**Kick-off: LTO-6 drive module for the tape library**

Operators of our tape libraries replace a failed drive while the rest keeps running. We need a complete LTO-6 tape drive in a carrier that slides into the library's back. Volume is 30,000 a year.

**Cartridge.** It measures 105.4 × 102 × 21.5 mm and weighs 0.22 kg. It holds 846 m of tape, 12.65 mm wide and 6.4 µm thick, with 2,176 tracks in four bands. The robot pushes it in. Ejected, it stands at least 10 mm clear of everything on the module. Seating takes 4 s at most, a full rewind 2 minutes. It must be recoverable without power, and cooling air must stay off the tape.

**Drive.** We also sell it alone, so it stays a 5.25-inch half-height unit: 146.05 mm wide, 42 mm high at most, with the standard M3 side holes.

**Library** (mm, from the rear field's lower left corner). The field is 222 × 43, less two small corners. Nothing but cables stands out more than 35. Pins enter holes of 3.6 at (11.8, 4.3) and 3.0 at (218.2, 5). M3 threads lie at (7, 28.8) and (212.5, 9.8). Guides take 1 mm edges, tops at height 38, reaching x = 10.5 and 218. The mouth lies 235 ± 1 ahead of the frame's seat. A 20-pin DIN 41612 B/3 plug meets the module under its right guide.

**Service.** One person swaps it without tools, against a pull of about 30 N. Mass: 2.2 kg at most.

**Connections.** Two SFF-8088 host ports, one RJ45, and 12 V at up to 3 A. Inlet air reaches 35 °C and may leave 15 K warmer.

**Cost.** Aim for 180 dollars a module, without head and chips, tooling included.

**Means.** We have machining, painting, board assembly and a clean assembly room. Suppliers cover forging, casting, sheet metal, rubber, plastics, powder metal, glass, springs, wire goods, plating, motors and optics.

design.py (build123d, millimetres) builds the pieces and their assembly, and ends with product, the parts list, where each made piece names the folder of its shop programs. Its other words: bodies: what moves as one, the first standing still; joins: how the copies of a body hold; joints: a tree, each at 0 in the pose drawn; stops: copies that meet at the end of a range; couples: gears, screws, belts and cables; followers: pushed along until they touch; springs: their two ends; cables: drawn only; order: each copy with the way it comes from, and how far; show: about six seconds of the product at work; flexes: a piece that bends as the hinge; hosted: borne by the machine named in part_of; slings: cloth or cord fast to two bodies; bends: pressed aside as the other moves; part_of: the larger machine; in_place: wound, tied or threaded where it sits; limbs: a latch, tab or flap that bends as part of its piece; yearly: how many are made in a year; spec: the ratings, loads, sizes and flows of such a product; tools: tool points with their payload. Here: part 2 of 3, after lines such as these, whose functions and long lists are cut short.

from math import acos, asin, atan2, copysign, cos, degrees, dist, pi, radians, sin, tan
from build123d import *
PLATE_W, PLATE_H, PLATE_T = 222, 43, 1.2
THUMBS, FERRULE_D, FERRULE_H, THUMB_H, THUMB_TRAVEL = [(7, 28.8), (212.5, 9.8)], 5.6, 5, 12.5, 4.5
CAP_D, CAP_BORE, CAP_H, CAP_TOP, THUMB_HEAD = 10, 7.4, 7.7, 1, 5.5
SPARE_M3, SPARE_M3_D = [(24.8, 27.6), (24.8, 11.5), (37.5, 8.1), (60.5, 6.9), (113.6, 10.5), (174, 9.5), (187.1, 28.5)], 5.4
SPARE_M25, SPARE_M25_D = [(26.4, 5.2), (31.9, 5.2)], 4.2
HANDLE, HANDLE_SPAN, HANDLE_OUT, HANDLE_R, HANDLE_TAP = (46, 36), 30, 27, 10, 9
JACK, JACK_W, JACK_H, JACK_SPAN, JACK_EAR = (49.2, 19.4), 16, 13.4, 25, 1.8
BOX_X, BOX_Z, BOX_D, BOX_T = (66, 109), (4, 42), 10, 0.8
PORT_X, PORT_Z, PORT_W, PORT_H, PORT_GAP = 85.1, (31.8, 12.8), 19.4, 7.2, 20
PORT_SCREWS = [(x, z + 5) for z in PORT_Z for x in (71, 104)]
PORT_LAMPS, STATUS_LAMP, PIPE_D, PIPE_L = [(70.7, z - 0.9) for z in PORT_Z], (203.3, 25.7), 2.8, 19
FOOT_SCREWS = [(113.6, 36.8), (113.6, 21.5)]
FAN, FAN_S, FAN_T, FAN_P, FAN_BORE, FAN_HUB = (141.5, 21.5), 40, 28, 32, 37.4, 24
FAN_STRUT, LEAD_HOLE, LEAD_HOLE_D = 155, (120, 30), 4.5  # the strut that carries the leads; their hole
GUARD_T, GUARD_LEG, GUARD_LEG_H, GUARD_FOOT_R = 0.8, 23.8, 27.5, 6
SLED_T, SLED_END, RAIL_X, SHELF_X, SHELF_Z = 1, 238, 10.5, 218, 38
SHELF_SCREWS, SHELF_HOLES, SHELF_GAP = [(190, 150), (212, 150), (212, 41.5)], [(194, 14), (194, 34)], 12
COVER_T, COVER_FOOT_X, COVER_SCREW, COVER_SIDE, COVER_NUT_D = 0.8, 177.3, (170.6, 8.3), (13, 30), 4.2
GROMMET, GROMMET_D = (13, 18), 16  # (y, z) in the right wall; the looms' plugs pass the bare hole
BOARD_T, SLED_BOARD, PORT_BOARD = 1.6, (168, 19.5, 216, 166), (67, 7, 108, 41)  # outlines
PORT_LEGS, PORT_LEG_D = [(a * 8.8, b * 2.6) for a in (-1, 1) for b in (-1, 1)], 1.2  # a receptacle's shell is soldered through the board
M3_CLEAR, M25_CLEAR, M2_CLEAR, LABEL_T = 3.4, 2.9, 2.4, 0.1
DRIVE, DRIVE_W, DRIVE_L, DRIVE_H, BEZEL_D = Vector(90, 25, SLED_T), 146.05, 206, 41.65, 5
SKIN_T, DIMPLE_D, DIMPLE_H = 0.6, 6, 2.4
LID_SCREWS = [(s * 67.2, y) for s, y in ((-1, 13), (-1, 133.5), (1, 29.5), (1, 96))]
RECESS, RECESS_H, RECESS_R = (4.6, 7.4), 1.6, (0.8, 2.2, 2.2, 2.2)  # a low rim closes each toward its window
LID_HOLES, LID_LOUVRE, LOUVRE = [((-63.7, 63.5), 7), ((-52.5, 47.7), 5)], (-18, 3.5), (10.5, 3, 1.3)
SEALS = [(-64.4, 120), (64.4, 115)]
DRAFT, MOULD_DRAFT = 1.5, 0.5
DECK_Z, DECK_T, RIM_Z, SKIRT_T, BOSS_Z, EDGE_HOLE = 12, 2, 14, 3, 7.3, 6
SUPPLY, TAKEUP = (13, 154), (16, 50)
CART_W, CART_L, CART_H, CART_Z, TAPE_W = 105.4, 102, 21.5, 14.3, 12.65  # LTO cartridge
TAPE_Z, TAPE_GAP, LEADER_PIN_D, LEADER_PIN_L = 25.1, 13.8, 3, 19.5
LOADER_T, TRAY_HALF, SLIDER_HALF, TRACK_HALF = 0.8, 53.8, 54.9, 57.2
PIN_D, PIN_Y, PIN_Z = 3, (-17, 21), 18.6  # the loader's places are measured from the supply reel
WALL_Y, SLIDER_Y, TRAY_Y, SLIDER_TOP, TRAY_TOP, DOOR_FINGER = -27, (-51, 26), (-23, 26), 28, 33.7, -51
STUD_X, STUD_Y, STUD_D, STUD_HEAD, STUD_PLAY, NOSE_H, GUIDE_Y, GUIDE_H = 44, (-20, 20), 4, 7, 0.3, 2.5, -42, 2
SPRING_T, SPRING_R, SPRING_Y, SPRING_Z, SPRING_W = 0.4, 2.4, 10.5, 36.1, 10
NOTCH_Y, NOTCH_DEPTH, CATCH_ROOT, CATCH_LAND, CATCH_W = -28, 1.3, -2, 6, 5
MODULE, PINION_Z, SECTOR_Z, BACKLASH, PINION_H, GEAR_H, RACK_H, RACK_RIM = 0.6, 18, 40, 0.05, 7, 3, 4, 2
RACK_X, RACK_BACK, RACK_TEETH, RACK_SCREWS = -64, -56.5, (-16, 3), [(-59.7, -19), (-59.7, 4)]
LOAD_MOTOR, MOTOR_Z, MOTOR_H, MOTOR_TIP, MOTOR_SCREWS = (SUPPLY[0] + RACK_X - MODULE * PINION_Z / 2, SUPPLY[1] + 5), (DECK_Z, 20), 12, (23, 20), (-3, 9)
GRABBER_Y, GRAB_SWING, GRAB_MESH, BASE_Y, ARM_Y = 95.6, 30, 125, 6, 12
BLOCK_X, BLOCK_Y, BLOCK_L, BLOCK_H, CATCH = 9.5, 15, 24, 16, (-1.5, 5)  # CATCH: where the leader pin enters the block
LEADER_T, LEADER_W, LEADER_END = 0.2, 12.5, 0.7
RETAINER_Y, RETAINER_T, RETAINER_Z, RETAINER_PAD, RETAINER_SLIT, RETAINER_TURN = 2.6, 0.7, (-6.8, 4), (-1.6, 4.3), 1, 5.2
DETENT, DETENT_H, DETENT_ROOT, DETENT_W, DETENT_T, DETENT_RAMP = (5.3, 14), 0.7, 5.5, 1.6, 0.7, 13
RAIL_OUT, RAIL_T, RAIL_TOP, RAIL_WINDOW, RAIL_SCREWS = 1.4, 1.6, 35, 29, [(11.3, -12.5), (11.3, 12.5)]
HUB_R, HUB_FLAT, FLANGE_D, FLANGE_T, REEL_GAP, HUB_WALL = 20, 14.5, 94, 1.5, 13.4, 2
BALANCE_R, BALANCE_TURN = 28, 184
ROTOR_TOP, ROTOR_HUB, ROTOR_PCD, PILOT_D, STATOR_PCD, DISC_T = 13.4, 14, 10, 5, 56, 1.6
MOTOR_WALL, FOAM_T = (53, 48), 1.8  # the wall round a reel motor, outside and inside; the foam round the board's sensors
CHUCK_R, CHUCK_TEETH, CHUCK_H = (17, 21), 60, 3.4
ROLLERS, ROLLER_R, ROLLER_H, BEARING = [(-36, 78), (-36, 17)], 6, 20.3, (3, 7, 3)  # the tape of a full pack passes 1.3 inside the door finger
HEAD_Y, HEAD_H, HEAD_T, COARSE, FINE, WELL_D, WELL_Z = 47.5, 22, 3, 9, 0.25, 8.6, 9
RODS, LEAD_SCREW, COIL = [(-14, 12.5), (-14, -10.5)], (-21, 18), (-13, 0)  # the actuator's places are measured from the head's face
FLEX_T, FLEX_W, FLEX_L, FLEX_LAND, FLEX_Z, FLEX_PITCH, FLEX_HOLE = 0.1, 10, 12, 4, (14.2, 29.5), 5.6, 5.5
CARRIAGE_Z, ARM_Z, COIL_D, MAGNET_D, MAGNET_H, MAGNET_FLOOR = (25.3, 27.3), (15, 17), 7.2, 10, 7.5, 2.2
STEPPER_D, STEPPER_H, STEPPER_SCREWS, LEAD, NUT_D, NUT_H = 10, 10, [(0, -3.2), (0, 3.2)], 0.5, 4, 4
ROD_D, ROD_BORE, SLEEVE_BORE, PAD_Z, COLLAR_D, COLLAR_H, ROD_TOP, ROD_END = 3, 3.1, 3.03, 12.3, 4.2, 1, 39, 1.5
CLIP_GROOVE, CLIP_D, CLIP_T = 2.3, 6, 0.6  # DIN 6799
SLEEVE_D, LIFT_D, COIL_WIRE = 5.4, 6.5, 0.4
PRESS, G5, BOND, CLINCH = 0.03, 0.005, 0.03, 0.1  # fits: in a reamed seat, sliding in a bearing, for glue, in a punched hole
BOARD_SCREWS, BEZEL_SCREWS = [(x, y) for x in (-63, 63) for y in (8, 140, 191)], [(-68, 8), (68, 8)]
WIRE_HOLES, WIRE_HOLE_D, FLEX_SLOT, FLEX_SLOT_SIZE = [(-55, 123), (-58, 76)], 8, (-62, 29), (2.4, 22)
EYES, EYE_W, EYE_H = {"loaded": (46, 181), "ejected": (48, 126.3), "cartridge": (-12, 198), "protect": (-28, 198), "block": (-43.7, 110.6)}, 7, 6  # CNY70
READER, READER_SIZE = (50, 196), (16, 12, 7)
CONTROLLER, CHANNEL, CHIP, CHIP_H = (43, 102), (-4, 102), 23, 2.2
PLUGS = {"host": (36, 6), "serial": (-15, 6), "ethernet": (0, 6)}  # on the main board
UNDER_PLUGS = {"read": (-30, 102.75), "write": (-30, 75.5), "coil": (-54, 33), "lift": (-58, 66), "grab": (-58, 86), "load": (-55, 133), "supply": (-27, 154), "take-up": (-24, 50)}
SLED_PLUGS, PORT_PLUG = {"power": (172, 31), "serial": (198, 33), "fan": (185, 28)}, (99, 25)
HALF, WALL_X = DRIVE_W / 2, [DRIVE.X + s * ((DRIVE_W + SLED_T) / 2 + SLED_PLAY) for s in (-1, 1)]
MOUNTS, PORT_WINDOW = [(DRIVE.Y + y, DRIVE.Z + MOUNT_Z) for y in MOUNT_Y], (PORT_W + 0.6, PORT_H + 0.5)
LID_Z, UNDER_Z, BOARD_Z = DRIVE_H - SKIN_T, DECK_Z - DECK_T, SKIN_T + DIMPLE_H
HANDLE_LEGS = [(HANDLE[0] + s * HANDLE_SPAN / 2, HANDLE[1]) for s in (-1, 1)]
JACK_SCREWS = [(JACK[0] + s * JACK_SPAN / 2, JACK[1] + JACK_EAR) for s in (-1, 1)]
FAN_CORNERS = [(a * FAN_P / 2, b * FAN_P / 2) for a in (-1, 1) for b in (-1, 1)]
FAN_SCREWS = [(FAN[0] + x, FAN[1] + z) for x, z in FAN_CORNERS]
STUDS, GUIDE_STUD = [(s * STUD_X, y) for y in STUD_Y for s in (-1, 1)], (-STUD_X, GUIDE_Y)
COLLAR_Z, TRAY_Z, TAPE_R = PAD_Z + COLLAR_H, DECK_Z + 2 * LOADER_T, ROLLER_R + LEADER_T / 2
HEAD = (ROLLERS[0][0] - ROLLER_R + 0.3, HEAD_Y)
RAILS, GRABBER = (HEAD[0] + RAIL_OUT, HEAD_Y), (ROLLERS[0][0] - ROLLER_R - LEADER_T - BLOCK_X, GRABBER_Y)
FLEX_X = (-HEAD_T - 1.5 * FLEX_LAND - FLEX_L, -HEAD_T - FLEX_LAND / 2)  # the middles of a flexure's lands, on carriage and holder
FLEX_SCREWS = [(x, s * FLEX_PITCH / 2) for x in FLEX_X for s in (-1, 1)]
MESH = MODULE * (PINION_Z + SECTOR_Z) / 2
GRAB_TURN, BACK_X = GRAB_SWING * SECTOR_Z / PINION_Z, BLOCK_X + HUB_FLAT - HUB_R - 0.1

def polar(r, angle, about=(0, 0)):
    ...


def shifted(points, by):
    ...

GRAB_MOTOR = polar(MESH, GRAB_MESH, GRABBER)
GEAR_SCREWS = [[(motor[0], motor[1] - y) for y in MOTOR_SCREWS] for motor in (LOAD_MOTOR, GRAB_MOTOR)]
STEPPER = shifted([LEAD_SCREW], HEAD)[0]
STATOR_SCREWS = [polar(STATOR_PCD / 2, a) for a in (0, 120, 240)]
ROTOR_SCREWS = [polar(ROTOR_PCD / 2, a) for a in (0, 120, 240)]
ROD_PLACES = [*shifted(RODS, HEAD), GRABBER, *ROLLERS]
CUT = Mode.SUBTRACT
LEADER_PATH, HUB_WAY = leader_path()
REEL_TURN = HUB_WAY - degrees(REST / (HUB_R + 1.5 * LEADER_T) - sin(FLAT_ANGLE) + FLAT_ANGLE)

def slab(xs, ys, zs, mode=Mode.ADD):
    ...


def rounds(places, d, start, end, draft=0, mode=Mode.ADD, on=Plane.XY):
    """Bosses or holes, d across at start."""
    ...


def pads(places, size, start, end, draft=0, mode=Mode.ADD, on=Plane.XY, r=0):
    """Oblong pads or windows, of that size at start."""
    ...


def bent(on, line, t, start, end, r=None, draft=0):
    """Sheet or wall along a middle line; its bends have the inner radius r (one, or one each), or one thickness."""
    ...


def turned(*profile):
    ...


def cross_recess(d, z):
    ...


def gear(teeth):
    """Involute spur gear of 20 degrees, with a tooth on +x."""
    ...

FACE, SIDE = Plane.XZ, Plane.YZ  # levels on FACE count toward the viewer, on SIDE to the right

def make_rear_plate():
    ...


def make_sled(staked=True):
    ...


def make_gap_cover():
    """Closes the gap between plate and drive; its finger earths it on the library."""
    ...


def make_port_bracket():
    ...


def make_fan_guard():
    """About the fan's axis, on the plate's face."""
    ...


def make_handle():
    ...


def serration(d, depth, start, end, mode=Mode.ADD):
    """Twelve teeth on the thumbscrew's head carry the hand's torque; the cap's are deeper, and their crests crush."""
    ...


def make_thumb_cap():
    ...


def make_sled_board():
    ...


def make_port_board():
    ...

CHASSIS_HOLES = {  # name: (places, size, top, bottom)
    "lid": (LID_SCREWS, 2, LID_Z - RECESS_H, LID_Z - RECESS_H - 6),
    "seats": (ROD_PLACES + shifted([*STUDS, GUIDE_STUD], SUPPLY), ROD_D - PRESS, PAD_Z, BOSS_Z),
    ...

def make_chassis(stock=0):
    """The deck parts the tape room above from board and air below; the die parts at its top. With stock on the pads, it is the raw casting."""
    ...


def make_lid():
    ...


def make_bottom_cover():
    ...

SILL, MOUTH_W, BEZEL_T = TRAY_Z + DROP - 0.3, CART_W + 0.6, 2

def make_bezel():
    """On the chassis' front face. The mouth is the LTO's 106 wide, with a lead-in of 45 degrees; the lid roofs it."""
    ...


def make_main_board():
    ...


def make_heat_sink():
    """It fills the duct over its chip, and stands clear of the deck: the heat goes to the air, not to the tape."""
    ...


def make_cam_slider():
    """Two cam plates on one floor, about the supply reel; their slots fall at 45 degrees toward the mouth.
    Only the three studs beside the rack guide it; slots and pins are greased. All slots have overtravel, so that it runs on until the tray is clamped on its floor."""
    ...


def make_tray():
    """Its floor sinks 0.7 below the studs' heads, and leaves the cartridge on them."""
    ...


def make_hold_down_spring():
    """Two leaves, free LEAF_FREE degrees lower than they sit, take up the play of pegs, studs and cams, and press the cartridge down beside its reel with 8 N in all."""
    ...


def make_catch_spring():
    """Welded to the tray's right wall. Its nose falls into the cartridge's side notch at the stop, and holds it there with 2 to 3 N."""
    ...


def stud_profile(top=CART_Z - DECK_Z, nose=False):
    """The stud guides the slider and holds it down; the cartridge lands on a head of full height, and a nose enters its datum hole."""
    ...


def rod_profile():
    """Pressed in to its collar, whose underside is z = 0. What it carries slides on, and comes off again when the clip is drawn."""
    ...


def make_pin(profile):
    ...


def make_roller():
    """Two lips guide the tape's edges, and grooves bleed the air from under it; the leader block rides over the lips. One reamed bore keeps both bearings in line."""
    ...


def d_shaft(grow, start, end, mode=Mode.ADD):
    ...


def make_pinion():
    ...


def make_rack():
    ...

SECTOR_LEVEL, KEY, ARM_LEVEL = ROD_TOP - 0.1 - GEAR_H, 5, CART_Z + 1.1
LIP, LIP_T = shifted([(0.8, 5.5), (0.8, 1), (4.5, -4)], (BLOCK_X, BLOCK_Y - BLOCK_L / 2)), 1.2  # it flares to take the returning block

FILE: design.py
def make_grabber():
    """About its rod, parked. Wall, ledge, lip and the pocket at the arm's end seat the block by its rim; the tape runs over lip and pocket, the leader pin over the base.
    It swings the block onto the pin, and back clear of the tape once the leader has drawn the block off toward -y."""
    floor, base, rim = TAPE_Z - BLOCK_H / 2, TAPE_Z - LEADER_PIN_L / 2 - 0.55, TAPE_Z - TAPE_GAP / 2
    ledge, edge, tail = BLOCK_X + CATCH[0] - LEADER_PIN_D / 2 - 0.3, BLOCK_X + 1.5, BLOCK_Y + BLOCK_L / 2 + 0.1
    with BuildPart() as grabber:
        slab((BACK_X - 1, ledge), (2, ARM_Y), (COLLAR_Z, floor))
        chamfer(grabber.edges().group_by(Axis.Z)[-1].sort_by(Axis.Y)[0], 0.7)  # the ledge's lead-in
        with BuildSketch(Plane.XY.offset(ARM_LEVEL)):
            Polygon((BACK_X - 1, ARM_Y), (ledge, ARM_Y), (ledge, tail - 4.5), (edge, tail - 3), (edge, tail + 1.2), (ledge, tail + 1.2), (BACK_X - 1, tail - 5), align=None)
        extrude(amount=rim - ARM_LEVEL)
        with BuildSketch(Plane.XY.offset(floor)):
            Polygon((0, ARM_Y), (edge, ARM_Y), (edge, tail - 3), (BLOCK_X + 0.2, tail - 1.2), (BLOCK_X + 0.2, tail), (0, tail), align=None)
        extrude(amount=rim - floor, mode=CUT)
        with BuildSketch(Plane.XY.offset(COLLAR_Z)):
            Polygon((0, -BASE_Y), (edge, -BASE_Y), (edge + 4.2, LIP[2][1] + 0.2), (edge, LIP[1][1] + 0.8), (edge, LIP[0][1] + 0.2), (BACK_X, LIP[0][1] + 0.2), (0, 0), align=None)
        extrude(amount=base - COLLAR_Z)
        bent(Plane.XY, LIP, LIP_T, base, rim, 3, MOULD_DRAFT)
        pads([(BACK_X - 1, (BLOCK_Y + 2.5) / 2)], (2, BLOCK_Y + 2.5), COLLAR_Z, TAPE_Z + 5, MOULD_DRAFT, r=0.9)
        slab((0, edge), (ARM_Y, tail), (COLLAR_Z, ARM_LEVEL), CUT)  # the arm reaches over the cartridge's floor
        rounds([(0, 0)], 7.4, COLLAR_Z, SECTOR_LEVEL, MOULD_DRAFT)
        pads([(0, 0)], (KEY, KEY), SECTOR_LEVEL, SECTOR_LEVEL + GEAR_H, r=1)
        rounds([(0, 0)], ROD_BORE, 0, ROD_TOP, mode=CUT)
    return grabber.part


FINGER_Z = TAPE_Z + BLOCK_H / 2 + 0.5 - SECTOR_LEVEL

def pyramid(at, size, z, tip, depth, mode=Mode.ADD):
    with BuildSketch(Plane.XY.offset(z)) as foot:
        with Locations(at):
            Rectangle(*size)
    with BuildSketch(Plane.XY.offset(z - depth)) as point:
        with Locations(at):
            Rectangle(tip, tip)
    loft([foot.sketch, point.sketch], mode=mode)


def make_grabber_gear():
    """The rod's clip keeps it on the grabber's square. Its arm carries the upper lip, and a finger whose point lies in the block's dimple; 0.4 N undo that."""
    step, (x, y), half = 360 / SECTOR_Z, DETENT, DETENT_W / 2
    with BuildPart() as sector:
        with BuildSketch():
            add(gear(SECTOR_Z), rotation=GRAB_MESH + step / 2)
            Polygon((0, 0), *[polar(MESH, GRAB_MESH + k * step) for k in (-2, 2, 6)], align=None, mode=Mode.INTERSECT)
            Circle(4.4)
            Polygon((0, DETENT_ROOT), (0, -5), LIP[2], LIP[1], (LIP[1][0], DETENT_ROOT), align=None)
            RectangleRounded(KEY - 0.04, KEY - 0.04, 1, mode=CUT)
        extrude(amount=GEAR_H)
        bent(Plane.XY, LIP, LIP_T + 0.1, GEAR_H, TAPE_Z + TAPE_GAP / 2 - SECTOR_LEVEL, 3, MOULD_DRAFT)
        slab((x - half, x + half), (DETENT_ROOT - 2, DETENT_ROOT), (FINGER_Z, 0))
        slab((x - half, x + half), (DETENT_ROOT, y + DETENT_W), (FINGER_Z, FINGER_Z + DETENT_T))
        pyramid(DETENT, (DETENT_W, 2 * DETENT_W), FINGER_Z, 0.6, DETENT_H + 0.48)
    return sector.part


DIMPLE, DIMPLE_SIZE = (DETENT[0] - BLOCK_X, DETENT[1] - BLOCK_Y), (1.8, 3.6)
HOOK = shifted([(0, -2.4), (0, 0.8), (-0.5, 0.8), (-1.2, 1.5), (-2.4, 1.5), (-2.4, -1)], (0, CATCH[1]))


def make_leader_block():
    """The piece that the hub's flat lacks. The leader's pull draws the pin's necks under the 45 degree hooks of its two rims;
    a sprung finger presses the pin's barrel the same way with up to 0.7 N, and keeps it there when the tape is slack."""
    y, (root, tip), slit, top = RETAINER_Y, RETAINER_Z, RETAINER_SLIT, BLOCK_H / 2
    with BuildPart() as block:
        pads([(0, 0)], (BLOCK_L, BLOCK_H), 0, -HUB_R / 2, MOULD_DRAFT, on=SIDE)
        pyramid(DIMPLE, DIMPLE_SIZE, top, 0.7, DETENT_H, CUT)
        with BuildSketch(SIDE.offset(DIMPLE[0] + DETENT_W / 2)):
            Polygon((3, top), polar(6, -DETENT_RAMP, (3, top)), (9, top), align=None)  # lifts the grabber's finger as the block returns
        extrude(amount=-HUB_R / 2, mode=CUT)
        pads([(CATCH[1] - 0.25, 0)], (5.1, -2 * root), 0, CATCH[0] - LEADER_PIN_D / 2 - 0.05, 1, CUT, SIDE)  # room for the pin's barrel
        pads([(-5.5, 0)], (4, BLOCK_H - 4), 0, -2.6, 1, CUT, SIDE)
        slab((0, -HUB_R), (y - RETAINER_T - slit, RETAINER_PAD[1] + slit), (root, tip + slit), CUT)
        slab((0, -HUB_R / 2), (y - RETAINER_T, y), (root, tip))
        with BuildSketch(Plane.XY.offset(tip)):
            Polygon((0, y), RETAINER_PAD, (-HUB_R / 2, RETAINER_PAD[1]), (-HUB_R / 2, y), align=None)
        extrude(amount=2, dir=(0, 0, -1))
        rounds([(HUB_FLAT, 0)], 2 * HUB_R, -BLOCK_H, BLOCK_H, mode=Mode.INTERSECT)
        with BuildSketch(Plane.XY.offset(tip + slit), Plane.XY.offset(-top)):
            Polygon(*HOOK, align=None)
        extrude(amount=top - tip - slit, dir=(0, 0, 1), mode=CUT)
    return block.part


def make_block_guide():
    """Two rails lead the block by its rims past the head; the tape runs through the window between them."""
    with BuildPart() as guide:
        bent(Plane.XY, [(-10, -23), (0, -8), (0, 8), (-10, 23)], RAIL_T, DECK_Z, RAIL_TOP, 6, MOULD_DRAFT)
        slab((-8, 2), (-RAIL_WINDOW / 2, RAIL_WINDOW / 2), (TAPE_Z - TAPE_GAP / 2, TAPE_Z + TAPE_GAP / 2), CUT)
        with BuildSketch(Plane.XY.offset(DECK_Z)):
            Polygon((0, -6), (8, -16), (15, -16), (15, 16), (8, 16), (0, 6), align=None)
        extrude(amount=RAIL_T)
        rounds(RAIL_SCREWS, M2_CLEAR, DECK_Z, DECK_Z + RAIL_T, mode=CUT)
    return guide.part


def make_leader():
    """Bonded to the hub over 30 degrees, and to the block over 3.5 mm beside the hooks, so that the block turns freely round the rollers."""
    wound, start = HUB_R + LEADER_T / 2, (LEADER_PATH[0][0], LEADER_PATH[0][1] + LEADER_END)
    corner = polar(wound / cos(radians(15)), HUB_WAY - 75, TAKEUP)
    end = polar(wound * tan(radians(15)) + 0.5, HUB_WAY + 30, corner)
    with BuildPart() as leader:
        bent(Plane.XY, [start, *LEADER_PATH[1:-1], corner, end], LEADER_T, -LEADER_W / 2, LEADER_W / 2, [ROLLER_R] * 3 + [HUB_R])
    return leader.part


def hub_outline(inset, z):
    with BuildSketch(Plane.XY.offset(z)) as outline:
        Circle(HUB_R - inset)
        with Locations((0, inset - HUB_FLAT)):
            Rectangle(FLANGE_D, FLANGE_D, align=(Align.CENTER, Align.MAX), mode=CUT)
    return outline.sketch


def flange(z):
    """Block and pin come in through the gate, which follows their path on the turning reel; a shallower one balances it."""
    half, flat = BLOCK_L / 2 + 1.5, -HUB_FLAT - LEADER_T
    with BuildSketch(Plane.XY.offset(z)) as outline:
        with BuildLine():
            Line((-half, flat), (half + 1, flat))
            RadiusArc((half + 1, flat), (47, 8), -29)
            Polyline((47, 8), (50, -50), (6, -50), (-6, -34))
            RadiusArc((-6, -34), (-half, flat), 28)
        gate = make_face(mode=Mode.PRIVATE)
        Circle(FLANGE_D / 2)
        add(gate, rotation=BALANCE_TURN, mode=CUT)
        Circle(BALANCE_R)
        add(gate, mode=CUT)
    extrude(outline.sketch, FLANGE_T)


def rotor_seat(z):
    rounds([(0, 0)], PILOT_D + 0.05, z, z + DISC_T, mode=CUT)
    rounds(ROTOR_SCREWS, M2_CLEAR - 0.2, z, z + DISC_T, mode=CUT)


REEL_Z = TAPE_Z - REEL_GAP / 2


def make_takeup_reel():
    with BuildPart() as reel:
        flange(REEL_Z - FLANGE_T)
        extrude(hub_outline(0, REEL_Z), REEL_GAP)  # milled: tape would wander on a drafted hub
        extrude(hub_outline(0.2, REEL_Z - FLANGE_T), ROTOR_TOP - REEL_Z + FLANGE_T, taper=1)
        extrude(hub_outline(HUB_WALL, REEL_Z + REEL_GAP), ROTOR_TOP + DISC_T - REEL_Z - REEL_GAP, taper=MOULD_DRAFT, mode=CUT)
        rotor_seat(ROTOR_TOP)
    return reel.part


def make_reel_flange():
    with BuildPart() as disc:
        flange(0)
        extrude(hub_outline(HUB_WALL + 0.05, 0), -1.5)  # spigot
        extrude(hub_outline(HUB_WALL + 1.5, -1.5), 1.5 + FLANGE_T, mode=CUT)
    return disc.part


def make_chuck():
    """Its face teeth mesh with those of the LTO cartridge's reel."""
    inner, outer = CHUCK_R
    with BuildPart() as tooth:
        with BuildSketch(SIDE.offset(inner), SIDE.offset(outer)):
            Polygon((-0.85, DISC_T), (0.85, DISC_T), (0.2, CHUCK_H), (-0.2, CHUCK_H), align=None)
        loft()
    with BuildPart() as chuck:
        rounds([(0, 0)], 2 * outer + 0.4, 0, DISC_T)
        with PolarLocations(0, CHUCK_TEETH):
            add(tooth.part)
        rotor_seat(0)
    return chuck.part

def make_carriage():
    """The coarse stage, parked on its rod's collar. The lead screw lifts it from band to band; a spring round the sleeve keeps sleeve and nut on one side of their play."""
    low, top = CARRIAGE_Z
    with BuildPart() as carriage:
        pads([(-16, 1)], (16, 30), low, top, r=3)
        rounds([LEAD_SCREW], NUT_D + 3.5, top, top - NUT_H, MOULD_DRAFT)
        for wall, sleeve in zip(FLEX_Z, (COLLAR_Z, ROD_TOP - COARSE)):
            pads([(FLEX_X[0], 0)], (FLEX_LAND, FLEX_W), top, wall, MOULD_DRAFT)
            rounds(RODS[:1], SLEEVE_D, top, sleeve, MOULD_DRAFT)
        rounds(RODS[:1], SLEEVE_BORE, 0, ROD_TOP, mode=CUT)
        pads(RODS[1:], (ROD_D + 0.15, ROD_D + 0.6), low, top, mode=CUT, r=1.5)  # the fork, against turning
        rounds([LEAD_SCREW], NUT_D, top, top - NUT_H, mode=CUT)
        rounds([COIL], 2.1, low, top, mode=CUT)
        flexure_holes(FLEX_SCREWS[:2])
    return carriage.part


def flexure_holes(places):
    for z, way in zip(FLEX_Z, (1, -1)):
        rounds(places, 1.6, z, z + way * FLEX_HOLE, mode=CUT)  # M1.6


def holder_section():
    back, arm, lip = -HEAD_T - FLEX_LAND, COIL[0] - COIL_D / 2, (CARRIAGE_Z[1] + FINE, FLEX_Z[1] - 0.4)
    return [(-HEAD_T, FLEX_Z[0]), (-HEAD_T, FLEX_Z[1]), (back, FLEX_Z[1]), (back, lip[1]), (back - 2.5, lip[1]), (back - 2.5, lip[0]), (back, lip[0]),
            (back, ARM_Z[1]), (arm, ARM_Z[1]), (arm, ARM_Z[0]), (back, ARM_Z[0]), (back, FLEX_Z[0])]


def make_head_holder():
    """The fine stage. It hangs on two flexures and touches nothing else; its arm carries the voice coil, and its lip is the lower stop.
    The head is aligned in a jig while its glue cures."""
    with BuildPart() as holder:
        with BuildSketch(FACE):
            Polygon(*holder_section(), align=None)
        extrude(amount=FLEX_W / 2, both=True)
        rounds([COIL], 2.1, *ARM_Z, mode=CUT)
        flexure_holes(FLEX_SCREWS[2:])
    return holder.part


def make_flexure():
    """The pair gives 1.1 N a mm, and rings at 80 Hz with the 4.5 g that it carries."""
    middle = [(sum(FLEX_X) / 2, 0)]
    with BuildPart() as flexure:
        pads(middle, (FLEX_L + 2 * FLEX_LAND, FLEX_W), 0, FLEX_T, r=0.5)
        pads(middle, (FLEX_L, FLEX_W / 2), 0, FLEX_T, mode=CUT, r=1)
        rounds(FLEX_SCREWS, 1.8, 0, FLEX_T, mode=CUT)
    return flexure.part


def make_lift_spring():
    return make_ring(LIFT_D - 2 * COIL_WIRE, LIFT_D, CARRIAGE_Z[0] - PAD_Z)


def make_preload_spring():
    """It presses a roller's upper inner ring down with 3 N, which takes the play out of both bearings."""
    return make_ring(COLLAR_D - 2 * COIL_WIRE, COLLAR_D, ROD_TOP - COLLAR_Z - ROLLER_H)


# ---- Bought pieces
def make_screw(d, length):
    head, height = {1.6: (3.2, 1.3), 2: (4, 1.6), 2.5: (5, 2.1), 3: (5.6, 2.4)}[d]
    with BuildPart() as screw:
        rounds([(0, 0)], head, 0, height)
        fillet(screw.edges().sort_by(Axis.Z)[-1], 0.55 * height)
        rounds([(0, 0)], d, 0, -length)
        cross_recess(d, height)
    return screw.part


def make_countersunk_screw():
    with BuildPart() as screw:
        turned((0, 0), (2.75, 0), (1.5, -1.25), (1.5, -6), (0, -6))
        cross_recess(3, 0)
    return screw.part


def make_ring(bore, d, h):
    with BuildPart() as ring:
        turned((bore / 2, 0), (d / 2, 0), (d / 2, h), (bore / 2, h))
    return ring.part


def make_insert():
    with BuildPart() as insert:
        turned((1.5, -NUT_H), (NUT_D / 2, -NUT_H), (NUT_D / 2, 0), (1.5, 0))
    return insert.part


def make_clip():
    with BuildPart() as clip:
        add(make_ring(CLIP_GROOVE, CLIP_D, CLIP_T))
        slab((-CLIP_D, 0), (-1, 1), (0, CLIP_T), CUT)
    return clip.part


def make_flush_standoff(thread, d):
    with BuildPart() as standoff:
        turned((thread / 2, -4), (d / 2, -4), (d / 2, -0.3), (d / 2 - 0.3, 0), (thread / 2, 0))
    return standoff.part


def make_clinch_nut():
    shank = (COVER_NUT_D + CLINCH) / 2
    with BuildPart() as nut:
        turned((1.5, -0.75), (shank, -0.75), (shank, 0), (3.15, 0), (3.15, 1.5), (1.5, 1.5))
    return nut.part


def make_spacer(length):
    with BuildPart() as spacer:
        with BuildSketch():
            RegularPolygon(2.75, 6, major_radius=False)
        extrude(amount=-length)
        CounterSinkHole(1.5, 1.8, length, 90)
    return spacer.part


def make_ferrule():
    shank = (FERRULE_D + CLINCH) / 2
    with BuildPart() as ferrule:
        turned((1.6, -1.1), (shank, -1.1), (shank, 0), (3.5, 0), (3.5, FERRULE_H), (1.6, FERRULE_H))
    return ferrule.part


def make_thumbscrew():
    seat = FERRULE_H + THUMB_TRAVEL
    with BuildPart() as screw:
        turned((0, -1), (1.5, -1), (1.5, seat), (THUMB_HEAD / 2, seat), (THUMB_HEAD / 2, THUMB_H), (0, THUMB_H))
        serration(CAP_BORE + 0.08, 0.5, seat, THUMB_H - CAP_TOP)
        cross_recess(3.6, THUMB_H)
    return screw.part


def make_light_pipe():
    shank = (PIPE_D - 0.2) / 2
    with BuildPart() as pipe:
        turned((0, -PIPE_L), (shank, -PIPE_L), (shank, 0), (1.6, 0), (1.2, 0.4), (0, 0.5))
        for size in ((PIPE_D + 0.2, 0.4), (0.4, PIPE_D + 0.2)):
            pads([(0, 0)], size, 0, -2.5)  # crush ribs
    return pipe.part


def make_grommet(hole, t):
    r, bore, lip = hole / 2, hole / 3, hole / 6
    with BuildPart() as grommet:
        turned((bore, lip), (r + lip, lip), (r + lip, 0), (r, 0), (r, -t), (r + lip / 2, -t), (r, -t - lip), (bore, -t - lip))
    return grommet.part


def make_lead_bush():
    r = (LEAD_HOLE_D + CLINCH) / 2
    with BuildPart() as bush:
        turned((1.6, 1), (r + 1, 1), (r + 1, 0), (r, 0), (r, -PLATE_T), (1.6, -PLATE_T))
    return bush.part


JACK_LAMPS = [(s * 5.3, -4.3) for s in (-1, 1)]


def make_jack():
    """RJ45 jack: mouth 11.9 x 6.8, latch slots 6.3 and 4.06."""
    with BuildPart() as jack:
        pads([(0, 0)], (JACK_W, JACK_H), 0.3, -19, on=FACE)
        pads([(0, JACK_EAR)], (JACK_SPAN + 6, 8), -PLATE_T, -PLATE_T - 6, on=FACE, r=2)
        rounds([(s * JACK_SPAN / 2, JACK_EAR) for s in (-1, 1)], 3, 0, -PLATE_T - 6, mode=CUT, on=FACE)
        for width, start, zs in ((11.9, -1, (-2, 4.8)), (6.3, -1, (-3.6, 0)), (4.06, -1, (-6.1, 0)), (6.3, 2.1, (-6.1, 0))):
            slab((-width / 2, width / 2), (start, 11), zs, CUT)
        pads(JACK_LAMPS, (3.6, 1.9), 0.3, -1.7, mode=CUT, on=FACE)
    return jack.part


def make_jack_lamp():
    with BuildPart() as lamp:
        pads([(0, 0)], (3.6, 1.9), 0.3, -1.7, on=FACE)
    return lamp.part


def make_sas_receptacle():
    """SFF-8088, 26 contacts, keyed; its legs pass through its board, and fingers on its shell bear in the bracket's window."""
    top = PORT_GAP + BOX_T + 0.4
    with BuildPart() as port:
        pads([(0, 0)], (PORT_W, PORT_H), 0, top, r=0.4)
        pads(PORT_LEGS, (0.4, 1), 0, -BOARD_T - 0.6)
        for places, size in (([(x, 0) for x in (-6, -2, 2, 6)], (2.5, PORT_WINDOW[1])), ([(0, 0)], (PORT_WINDOW[0], 2.5))):
            pads(places, size, PORT_GAP - 2, PORT_GAP + BOX_T / 2)
        pads([(0, -0.3)], (PORT_W - 1.4, PORT_H - 1.2), 7, top, mode=CUT)
        pads([(0, -0.3)], (11.6, 1.2), 1.5, 7, mode=CUT)  # for the plug's card
        pads([(0, 2.4), (-8.7, 1), (8.7, 1)], (0.8, 0.8), 7, top)
    return port.part


def make_fan_frame():
    """z = 0 is the outlet face, with the struts."""
    with BuildPart() as frame:
        turned((0, 0), (FAN_S, 0), (FAN_S, -3), (23, -3), (20.4, -9), (20.4, 9 - FAN_T), (23, 3 - FAN_T), (FAN_S, 3 - FAN_T), (FAN_S, -FAN_T), (0, -FAN_T))
        pads([(0, 0)], (FAN_S, FAN_S), 0, -FAN_T, mode=Mode.INTERSECT, r=4)
        rounds(FAN_CORNERS, 6.5, 0, -FAN_T)
        rounds([(0, 0)], FAN_BORE, 0, -FAN_T, mode=CUT)
        rounds([(0, 0)], FAN_HUB, -0.3, -3.5)
        with Locations((0, 0, -2.5)):
            with PolarLocations((FAN_HUB + FAN_BORE) / 4, 3, FAN_STRUT):
                Box(8, 2.5, 2)
        rounds(FAN_CORNERS, 3.5, 0, -FAN_T, mode=CUT)
        with Locations(Rot(0, 0, FAN_STRUT) * Pos(FAN_S / 2 + 2, 0, 0)):
            Box(12, 4.4, 3, mode=CUT)  # the leads' channel
    return frame.part


def make_fan_rotor():
    with BuildPart() as blade:
        for r, lean in ((FAN_HUB / 2 - 2, 60), (FAN_BORE / 2 - 2.6, 48)):
            with BuildSketch(SIDE.offset(r)):
                Rectangle(17, 0.9, rotation=lean)
        loft()
    with BuildPart() as rotor:
        rounds([(0, 0)], FAN_HUB - 1, -4, 1 - FAN_T)
        with Locations((0, 0, -FAN_T / 2 - 1.5)):
            with PolarLocations(0, 5):
                add(blade.part)
    return rotor.part


def make_reel_stator():
    with BuildPart() as stator:
        rounds([(0, 0)], STATOR_PCD - 5, BOARD_Z, BOARD_Z + 1)
        rounds(STATOR_SCREWS, 7, BOARD_Z, BOARD_Z + 1)
        rounds([(0, 0)], 38, BOARD_Z + 1, UNDER_Z - 2)
        rounds(STATOR_SCREWS, M2_CLEAR, 0, DECK_Z, mode=CUT)
        rounds([(0, 0)], 4.06, 0, DECK_Z, mode=CUT)
    return stator.part


def make_reel_rotor():
    rim, top = BOARD_Z + 1.5, UNDER_Z - 0.7
    with BuildPart() as rotor:
        turned((0, BOARD_Z), (2, BOARD_Z), (2, top - 1.2), (19.5, top - 1.2), (19.5, rim), (22.5, rim), (22.5, top), (ROTOR_HUB / 2, top),
               (ROTOR_HUB / 2, ROTOR_TOP), (PILOT_D / 2, ROTOR_TOP), (PILOT_D / 2, ROTOR_TOP + DISC_T), (0, ROTOR_TOP + DISC_T))
        rounds(ROTOR_SCREWS, 2, ROTOR_TOP, ROTOR_TOP - 4.5, mode=CUT)
        with BuildSketch(Plane.XY.offset(BOARD_Z)):
            RegularPolygon(1, 6, major_radius=False)  # for a key, to rewind by hand
        extrude(amount=2, mode=CUT)
    return rotor.part


def make_gear_motor():
    """N20 motor on a worm gearbox; the shaft stands on z, and the worm ends in a socket for a 2.5 key."""
    with BuildPart() as motor:
        slab((-6, 6), (-6, 12), (0, MOTOR_H))
        rounds([(0, MOTOR_H / 2)], 11, -12, -27, on=FACE)
        pads([(x, MOTOR_H / 2) for x in (-4, 4)], (0.4, 1.8), -27, -29, on=FACE)
        rounds([(0, y) for y in MOTOR_SCREWS], 2, 0, 4, mode=CUT)
        rounds([(0, 0)], 3.06, 5, MOTOR_H, mode=CUT)
        with BuildSketch(FACE.offset(6)):
            with Locations((0, MOTOR_H / 2)):
                RegularPolygon(1.25, 6, major_radius=False)
        extrude(amount=-3, mode=CUT)
    return motor.part


def make_gear_motor_shaft(tip):
    """The load motor's is the longer: the key to the grabber's worm passes between its gearbox and its pinion."""
    with BuildPart() as shaft:
        rounds([(0, 0)], 3, 5, tip - PINION_H)
        d_shaft(0, tip - PINION_H, tip)
    return shaft.part


def make_stepper():
    with BuildPart() as stepper:
        rounds([(0, 0)], STEPPER_D, 0, STEPPER_H)
        rounds(STEPPER_SCREWS, 2, 0, 4, mode=CUT)
        rounds([(0, 0)], 3.06, STEPPER_H / 2, STEPPER_H, mode=CUT)
    return stepper.part


def make_coil_magnet():
    """It hangs from z = 0, with 0.4 of air round the coil."""
    bore = COIL_D / 2 + 0.4
    with BuildPart() as magnet:
        turned((1, 0), (1, -MAGNET_FLOOR), (bore, -MAGNET_FLOOR), (bore, -MAGNET_H), (MAGNET_D / 2, -MAGNET_H), (MAGNET_D / 2, 0))
    return magnet.part


def make_voice_coil():
    top = CARRIAGE_Z[0] - MAGNET_FLOOR - FINE - ARM_Z[1]
    with BuildPart() as coil:
        turned((0, 3), (1, 3), (1, 0), (COIL_D / 2, 0), (COIL_D / 2, top), (0, top))
    return coil.part


def make_head():
    """Its face is on x = 0; it backs the whole tape on all four bands."""
    with BuildPart() as head:
        with BuildSketch():
            Polygon((-HEAD_T, -3), (-0.6, -3), (0, -0.8), (0, 0.8), (-0.6, 3), (-HEAD_T, 3), align=None)
        extrude(amount=HEAD_H / 2, both=True)
    return head.part


def make_rod(d, length):
    with BuildPart() as rod:
        rounds([(0, 0)], d, 0, -length)
    return rod.part


def make_module(width, length, height):
    with BuildPart() as module:
        pads([(0, 0)], (width, length), 0, height)
    return module.part


def make_foam_frame(width, length):
    """Squeezed between board and deck round a sensor, it keeps the duct's air from the opening above."""
    height = UNDER_Z - BOARD_Z - BOARD_T
    with BuildPart() as frame:
        pads([(0, 0)], (width + 2 * FOAM_T, length + 2 * FOAM_T), 0, height)
        pads([(0, 0)], (width + 0.2, length + 0.2), 0, height, mode=CUT)
    return frame.part


def make_label(width, height, r):
    with BuildPart() as label:
        pads([(0, 0)], (width, height), 0, LABEL_T, r=r)
    return label.part


def make_cartridge():
    """LTO cartridge, about its reel."""
    x, y = BLOCK_X + CATCH[0], BLOCK_Y + CATCH[1]
    pin = polar(dist((0, 0), (x, y)), degrees(atan2(y, x)) - GRAB_SWING, (GRABBER[0] - SUPPLY[0], GRABBER[1] - SUPPLY[1]))
    left, lead, mid = -CART_W / 2, -CART_L / 2, TAPE_Z - CART_Z
    with BuildPart() as cartridge:
        pads([(0, 0)], (CART_W, CART_L), 0, CART_H)
        chamfer(cartridge.edges(), 0.7)
        for depth, end in ((13, WALL_Y - 0.5), (3.5, WALL_Y + 4)):  # window, and the door's track
            slab((left, left + depth), (lead, end), (0.8, CART_H - 0.8), CUT)
        for d, half in ((1.6, CART_H / 2 - 0.1), (LEADER_PIN_D, TAPE_W / 2 + 0.1)):
            rounds([pin], d, mid - half, mid + half)
        rounds([(0, 0)], 2 * CHUCK_R[1] + 2, 0, ROTOR_TOP + CHUCK_H + 0.1 - CART_Z, mode=CUT)
        rounds(STUDS[:2], 3.1, 0, NOSE_H + 1, mode=CUT)
        nose = SPRING_R + SPRING_T
        rounds([(CART_W / 2 - NOTCH_DEPTH + nose, NOTCH_Y + 0.3)], 2 * nose, 0, CART_H, mode=CUT)  # the catch still bears on the notch's flank
    return cartridge.part


# ---- Places
def on_plate(at, out=0, back=False):
    """On the plate's outer face, or out before it, with z toward the viewer (back: away)."""
    return Location((at[0], -out, at[1]), (-90 if back else 90, 0, 0))


def in_drive(at=(0, 0), z=0, turn=0, under=False):
    return Location(DRIVE + (*at, z), (180 * under, 0, turn))


def sideways(x, at, way):
    return Location((x, *at), (0, 90 * way, 0))


if __name__ == "__main__":
    m2x4, m2x5, m25x6, m3x4, m3x5, m3x6 = (make_screw(*size) for size in ((2, 4), (2, 5), (2.5, 6), (3, 4), (3, 5), (3, 6)))
    port_y, board_z = PORT_GAP + BOX_T - BOX_D, SHELF_Z - SLED_T - SHELF_GAP - BOARD_T
    motors = [in_drive(at, z, 180) for at, z in zip((LOAD_MOTOR, GRAB_MOTOR), MOTOR_Z)]
    shafts, chips = [motors[0], motors[1] * Rot(0, 0, GRAB_MESH)], [in_drive(at, BOARD_Z + BOARD_T) for at in (CONTROLLER, CHANNEL)]
    reels = [in_drive(SUPPLY), in_drive(TAKEUP)]
    bearings = [in_drive(at, z) for at in ROLLERS for z in (COLLAR_Z, COLLAR_Z + ROLLER_H - BEARING[2])]
    assembly = Compound(children=[
        Location() * make_rear_plate(),  # Rear plate-1
        Location() * make_sled(),  # Sled-1
        Location() * make_gap_cover(),  # Gap cover-1
        Pos(*COVER_SCREW, SHELF_Z + COVER_T) * m3x4,  # Cover screw-1
        sideways(WALL_X[0] - SLED_T / 2, COVER_SIDE, -1) * m3x4,  # Cover screw-2
        sideways(WALL_X[0] + SLED_T / 2 + COVER_T, COVER_SIDE, 1) * make_clinch_nut(),  # Cover nut-1
        *[on_plate(at) * make_flush_standoff(3, SPARE_M3_D + CLINCH) for at in SPARE_M3],  # Flush standoff
        *[on_plate(at) * make_flush_standoff(2.5, SPARE_M25_D + CLINCH) for at in SPARE_M25],  # Small flush standoff
        *[on_plate(at) * make_ferrule() for at in THUMBS],  # Ferrule
        *[on_plate(at) * make_thumbscrew() for at in THUMBS],  # Thumbscrew
        *[on_plate(at, THUMB_H - CAP_H) * make_thumb_cap() for at in THUMBS],  # Thumb cap
        Pos(HANDLE[0], 0, HANDLE[1]) * make_handle(),  # Handle-1
        *[on_plate(at, -PLATE_T, True) * make_screw(3, 8) for at in HANDLE_LEGS],  # Handle screw
        Pos(JACK[0], 0, JACK[1]) * make_jack(),  # Ethernet jack-1
        Pos(JACK[0] + JACK_LAMPS[0][0], 0, JACK[1] + JACK_LAMPS[0][1]) * make_jack_lamp(),  # Amber lamp-1
        Pos(JACK[0] + JACK_LAMPS[1][0], 0, JACK[1] + JACK_LAMPS[1][1]) * make_jack_lamp(),  # Green lamp-1

        *[on_plate(at, out) * m3x6 for at, out in zip(JACK_SCREWS + FOOT_SCREWS, (0, BOX_T, BOX_T, BOX_T + GUARD_T))],  # Plate screw
        Location() * make_port_bracket(),  # Port bracket-1
        on_plate((0, 0), -port_y - BOARD_T) * make_port_board(),  # Port board-1
        *[on_plate((PORT_X, z), -port_y) * make_sas_receptacle() for z in PORT_Z],  # SAS receptacle

        *[on_plate(at, BOX_D - BOX_T) * make_spacer(PORT_GAP) for at in PORT_SCREWS],  # Port spacer
        *[on_plate(at, out, out < 0) * m3x6 for out in (BOX_D, -port_y - BOARD_T) for at in PORT_SCREWS],  # Port screw
        *[on_plate(at, out) * make_light_pipe() for at, out in zip([*PORT_LAMPS, STATUS_LAMP], (BOX_D, BOX_D, 0))],  # Light pipe
        on_plate(FAN, FAN_T) * make_fan_frame(),  # Fan frame-1
        on_plate(FAN, FAN_T) * make_fan_rotor(),  # Fan rotor-1
        on_plate(FAN, FAN_T - 0.2) * make_rod(FAN_HUB - 1, LABEL_T),  # Fan label-1
        Pos(FAN[0], 0, FAN[1]) * make_fan_guard(),  # Fan guard-1
        *[on_plate(at, FAN_T + GUARD_T) * make_screw(3, 32) for at in FAN_SCREWS],  # Fan screw
        Pos(0, 0, board_z) * make_sled_board(),  # Sled board-1
        *[Pos(*at, SHELF_Z - SLED_T) * make_spacer(SHELF_GAP) for at in SHELF_SCREWS],  # Shelf spacer
        *[Pos(*at, SHELF_Z) * make_countersunk_screw() for at in SHELF_SCREWS],  # Shelf screw
        *[Location((*at, board_z), (180, 0, 0)) * m3x6 for at in SHELF_SCREWS],  # Sled board screw
        sideways(WALL_X[1] + SLED_T / 2, GROMMET, 1) * make_grommet(GROMMET_D, SLED_T),  # Grommet-1
        on_plate(LEAD_HOLE, -PLATE_T, True) * make_lead_bush(),  # Lead bush-1
        *[sideways(DRIVE.X + s * (HALF + SLED_T), at, s) * m3x5 for s in (-1, 1) for at in MOUNTS],  # Drive screw
        on_plate((192.2, 15)) * make_label(25.4, 15, 1.5),  # Type label-1
        Pos(191.5, 53, SHELF_Z) * make_label(49, 12.5, 1.5),  # Barcode label-1
        in_drive((1.5, 130), DRIVE_H) * make_label(79.5, 117, 1),  # Drive label-1
        in_drive(LID_HOLES[0][0], DRIVE_H + LABEL_T) * make_rod(13.5, LABEL_T),  # Dust seal-1
        *[in_drive(at, DRIVE_H) * make_label(14.6, 12, 0.8) for at in SEALS],  # Warranty seal
        in_drive() * make_chassis(),  # Chassis-1
        *[in_drive(at, DECK_Z) * make_grommet(WIRE_HOLE_D, DECK_T) for at in WIRE_HOLES],  # Deck grommet
        in_drive() * make_lid(),  # Lid-1
        *[in_drive(at, DRIVE_H - RECESS_H) * m2x5 for at in LID_SCREWS],  # Lid screw
        in_drive() * make_bottom_cover(),  # Bottom cover-1
        in_drive(z=BOARD_Z) * make_main_board(),  # Main board-1
        chips[0] * make_module(CHIP, CHIP, CHIP_H),  # Controller-1
        chips[1] * make_module(CHIP, CHIP, CHIP_H),  # Channel chip-1
        *[place * Pos(0, 0, CHIP_H) * make_heat_sink() for place in chips],  # Heat sink
        in_drive(READER, BOARD_Z + BOARD_T) * make_module(*READER_SIZE),  # Memory reader-1
        *[in_drive(at, BOARD_Z + BOARD_T) * make_foam_frame(EYE_W, EYE_W) for at in EYES.values()],  # Eye seal
        in_drive(READER, BOARD_Z + BOARD_T) * make_foam_frame(*READER_SIZE[:2]),  # Reader seal-1
        *[in_drive(at, DIMPLE_H, under=True) * make_screw(2.5, 8) for at in BOARD_SCREWS],  # Bottom screw
        in_drive((0, DRIVE_L)) * make_bezel(),  # Bezel-1
        *[in_drive((x, DRIVE_L + BEZEL_T), z) * Rot(-90, 0, 0) * m25x6 for x, z in BEZEL_SCREWS],  # Bezel screw
        *[place * make_reel_stator() for place in reels],  # Reel motor stator
        *[place * Rot(0, 0, turn) * make_reel_rotor() for place, turn in zip(reels, (0, REEL_TURN))],  # Reel motor rotor
        *[in_drive(at, BOARD_Z, under=True) * m2x5 for at in CHASSIS_HOLES["stators"][0]],  # Stator screw
        in_drive(SUPPLY, ROTOR_TOP) * make_chuck(),  # Chuck-1
        in_drive(SUPPLY, ROTOR_TOP + DISC_T) * make_ring(20, 30, 1.5),  # Chuck magnet-1
        in_drive(TAKEUP, 0, REEL_TURN) * make_takeup_reel(),  # Take-up reel-1
        in_drive(TAKEUP, REEL_Z + REEL_GAP, REEL_TURN) * make_reel_flange(),  # Reel flange-1
        *[place * Rot(0, 0, turn) * Pos(*at, ROTOR_TOP + DISC_T) * m2x5 for place, turn in zip(reels, (0, REEL_TURN)) for at in ROTOR_SCREWS],  # Rotor screw
        in_drive(SUPPLY) * make_cam_slider(),  # Cam slider-1
        in_drive(SUPPLY, SLIDER_TOP) * make_rack(),  # Rack-1
        *[in_drive(at, SLIDER_TOP + RACK_H) * make_screw(2, 6) for at in shifted(RACK_SCREWS, SUPPLY)],  # Rack screw
        in_drive(SUPPLY) * make_tray(),  # Cartridge tray-1
        *[in_drive(SUPPLY) * sideways(s * (TRAY_HALF - LOADER_T), (y, PIN_Z), -s) * make_rod(PIN_D, 5.5) for s in (-1, 1) for y in PIN_Y],  # Tray pin
        in_drive(SUPPLY) * make_hold_down_spring(),  # Hold-down spring-1
        in_drive(SUPPLY) * make_catch_spring(),  # Catch spring-1
        *[in_drive(at, DECK_Z) * make_pin(stud_profile(nose=True)) for at in shifted(STUDS[:2], SUPPLY)],  # Datum pin
        *[in_drive(at, DECK_Z) * make_pin(stud_profile()) for at in shifted(STUDS[2:], SUPPLY)],  # Slider stud
        in_drive(SUPPLY, DECK_Z) * Pos(*GUIDE_STUD) * make_pin(stud_profile(GUIDE_H)),  # Guide stud-1
        motors[0] * make_gear_motor(),  # Load motor-1
        shafts[0] * make_gear_motor_shaft(MOTOR_TIP[0]),  # Load motor shaft-1
        motors[1] * make_gear_motor(),  # Gear motor-1
        shafts[1] * make_gear_motor_shaft(MOTOR_TIP[1]),  # Gear motor shaft-1
        *[place * Pos(0, 0, tip - PINION_H) * make_pinion() for place, tip in zip(shafts, MOTOR_TIP)],  # Pinion
        *[in_drive(at, UNDER_Z, under=True) * m2x5 for at in GEAR_SCREWS[0]],  # Load motor screw
        *[in_drive(at, UNDER_Z, under=True) * make_screw(2, 12) for at in GEAR_SCREWS[1]],  # Grab motor screw
        in_drive(GRABBER) * make_grabber(),  # Grabber-1
        in_drive(GRABBER, SECTOR_LEVEL) * make_grabber_gear(),  # Grabber gear-1
        in_drive(GRABBER, TAPE_Z) * Pos(BLOCK_X, BLOCK_Y) * make_leader_block(),  # Leader block-1
        in_drive(z=TAPE_Z) * make_leader(),  # Leader tape-1
        in_drive(RAILS) * make_block_guide(),  # Block guide-1
        *[in_drive(at, DECK_Z + RAIL_T) * m2x5 for at in CHASSIS_HOLES["rails"][0]],  # Guide screw
        *[in_drive(at, PAD_Z) * make_pin(rod_profile()) for at in ROD_PLACES],  # Guide rod
        *[in_drive(at, ROD_TOP) * make_clip() for at in ROD_PLACES],  # Rod clip
        *[in_drive(at, COLLAR_Z) * make_roller() for at in ROLLERS],  # Guide roller
        *[in_drive(at, COLLAR_Z + ROLLER_H) * make_preload_spring() for at in ROLLERS],  # Preload spring
        *[place * make_ring(BEARING[0], 4.3, BEARING[2]) for place in bearings],  # Bearing inner ring
        *[place * make_ring(4.6, *BEARING[1:]) for place in bearings],  # Bearing outer ring
        in_drive(STEPPER, DECK_Z) * make_stepper(),  # Stepper motor-1
        in_drive(STEPPER, ROD_TOP) * make_rod(3, ROD_TOP - DECK_Z - STEPPER_H / 2),  # Lead screw-1
        *[in_drive(at, UNDER_Z, under=True) * m2x5 for at in shifted(STEPPER_SCREWS, STEPPER)],  # Stepper screw
        in_drive(HEAD) * make_carriage(),  # Head carriage-1
        in_drive(STEPPER, CARRIAGE_Z[1]) * make_insert(),  # Lead nut-1
        in_drive(ROD_PLACES[0], PAD_Z) * make_lift_spring(),  # Lift spring-1
        in_drive(HEAD) * make_head_holder(),  # Head holder-1
        *[in_drive(HEAD, z) * make_flexure() for z in (FLEX_Z[0] - FLEX_T, FLEX_Z[1])],  # Flexure
        *[in_drive(at, z + way * FLEX_T, under=way < 0) * make_screw(1.6, 4) for at in shifted(FLEX_SCREWS, HEAD) for z, way in zip(FLEX_Z, (-1, 1))],  # Flexure screw
        in_drive(HEAD, TAPE_Z - COARSE / 2) * make_head(),  # Tape head-1
        in_drive(HEAD, CARRIAGE_Z[0]) * Pos(*COIL) * make_coil_magnet(),  # Voice coil magnet-1
        in_drive(HEAD, ARM_Z[1]) * Pos(*COIL) * make_voice_coil(),  # Voice coil-1
        *[in_drive(*shifted([COIL], HEAD), z, under=under) * m2x4 for z, under in ((CARRIAGE_Z[1], False), (ARM_Z[0], True))],  # Coil screw
        in_drive(SUPPLY, CART_Z) * make_cartridge(),  # Cartridge-1
    ])


# ---- Product
def copies(name, *numbers):
    """Name-1 to Name-n, or Name-a to Name-b."""
    return [f"{name}-{k}" for k in range(numbers[0] if len(numbers) > 1 else 1, numbers[-1] + 1)]


def made(name, material, finish, **more):
    return {name: {"folder": name.lower().replace(" ", "_").replace("-", "_"), "material": material, "finish": finish, **more}}


def bought(name, sold_as, material, finish, grams, **more):
    return {name: {"bought": sold_as, "material": material, "finish": finish, "grams": grams, **more}}


def thread(d, start, end, male=False):
    return {"male": male, "d": d, "pitch": {2: 0.4, 2.5: 0.45, 3: 0.5}[d], "from": start, "to": end}


def inside(at, z):
    return list(DRIVE + (*at, z))


def hinge(name, at, axis=(0, 0, 1), **more):
    return {"name": name, "type": "hinge", "on": "frame", "moves": name, "at": at, "axis": axis, **more}


def slide(name, on, at, axis, travel, **more):
    return {"name": name, "type": "slide", "on": on, "moves": name, "at": at, "axis": axis, "range": [0, travel], **more}


def put(names, way, travel=45):
    return {"put": [names] if isinstance(names, str) else names, "from": way, "travel": travel}


UP, DOWN, FRONT, BACK, LEFT, RIGHT = (0, 0, 1), (0, 0, -1), (0, -1, 0), (0, 1, 0), (-1, 0, 0), (1, 0, 0)


def cable(d, colour, *route, body="frame"):
    """route: (point, direction), from a terminal on that body."""
    return {"d": d, "finish": f"{colour} plastic", "through": [[body if k == 0 else "frame", list(at), list(way)] for k, (at, way) in enumerate(route)]}


def plug(name, way, side=0):
    """The mouth of a connector on the main board or under it, entered that way."""
    at = inside(PLUGS[name], BOARD_Z + BOARD_T + 1.5) if name in PLUGS else inside(UNDER_PLUGS[name], UNDER_BOARD)
    return Vector(at) - Vector(way) * 2 + (side, 0, 0), way


def to_sled_board(name, side, lane):
    """Through the grommet, on a lane of its bore, to a connector at the board's near edge."""
    y, z = polar(3, lane, GROMMET)
    return [((WALL_X[1] + x, y, z), RIGHT) for x in (-5, 4)] + [((SLED_PLUGS[name][0] + side, SLED_PLUGS[name][1] + y, STATUS_LAMP[1] + 2), BACK) for y in (-13, -2)]


def fan_lead(k, colour):
    (dx, dz), (x, z) = polar(1, FAN_STRUT), polar(0.8, 120 * k, LEAD_HOLE)
    along_strut = [((FAN[0] + r * dx, 0.8 - FAN_T, FAN[1] + r * dz + 1.35 * k), (dx, 0, dz)) for r in (FAN_HUB / 2 - 0.5, FAN_S / 2 + 1)]
    return cable(1.2, colour, *along_strut, *[((x, y, z), BACK) for y in (4 - FAN_T, 4)], *to_sled_board("fan", 2 + 2 * k, 90 - 40 * k))


def through_deck(at):
    return [(inside(at, z), DOWN) for z in (DECK_Z + 1.5, UNDER_Z - 1.5, BOARD_Z + 0.8)]

def head_lead(d, colour, start, z, slot, *end):
    """From the fine stage, in a loop round the fork's rod, and down through the slot."""
    loop = [(inside((HEAD[0] + x, HEAD_Y + y), z + 2), way) for x, y, way in ((-8.5, -11, FRONT), (-14, -18.5, LEFT))]
    return cable(d, colour, (inside(shifted([start], HEAD)[0], z), FRONT), *loop, *through_deck((FLEX_SLOT[0], FLEX_SLOT[1] + slot)),
                 (inside((FLEX_SLOT[0] + 3, FLEX_SLOT[1] + slot), UNDER_BOARD), RIGHT), *end, body="head")


UNDER_BOARD = (SKIN_T + BOARD_Z) / 2
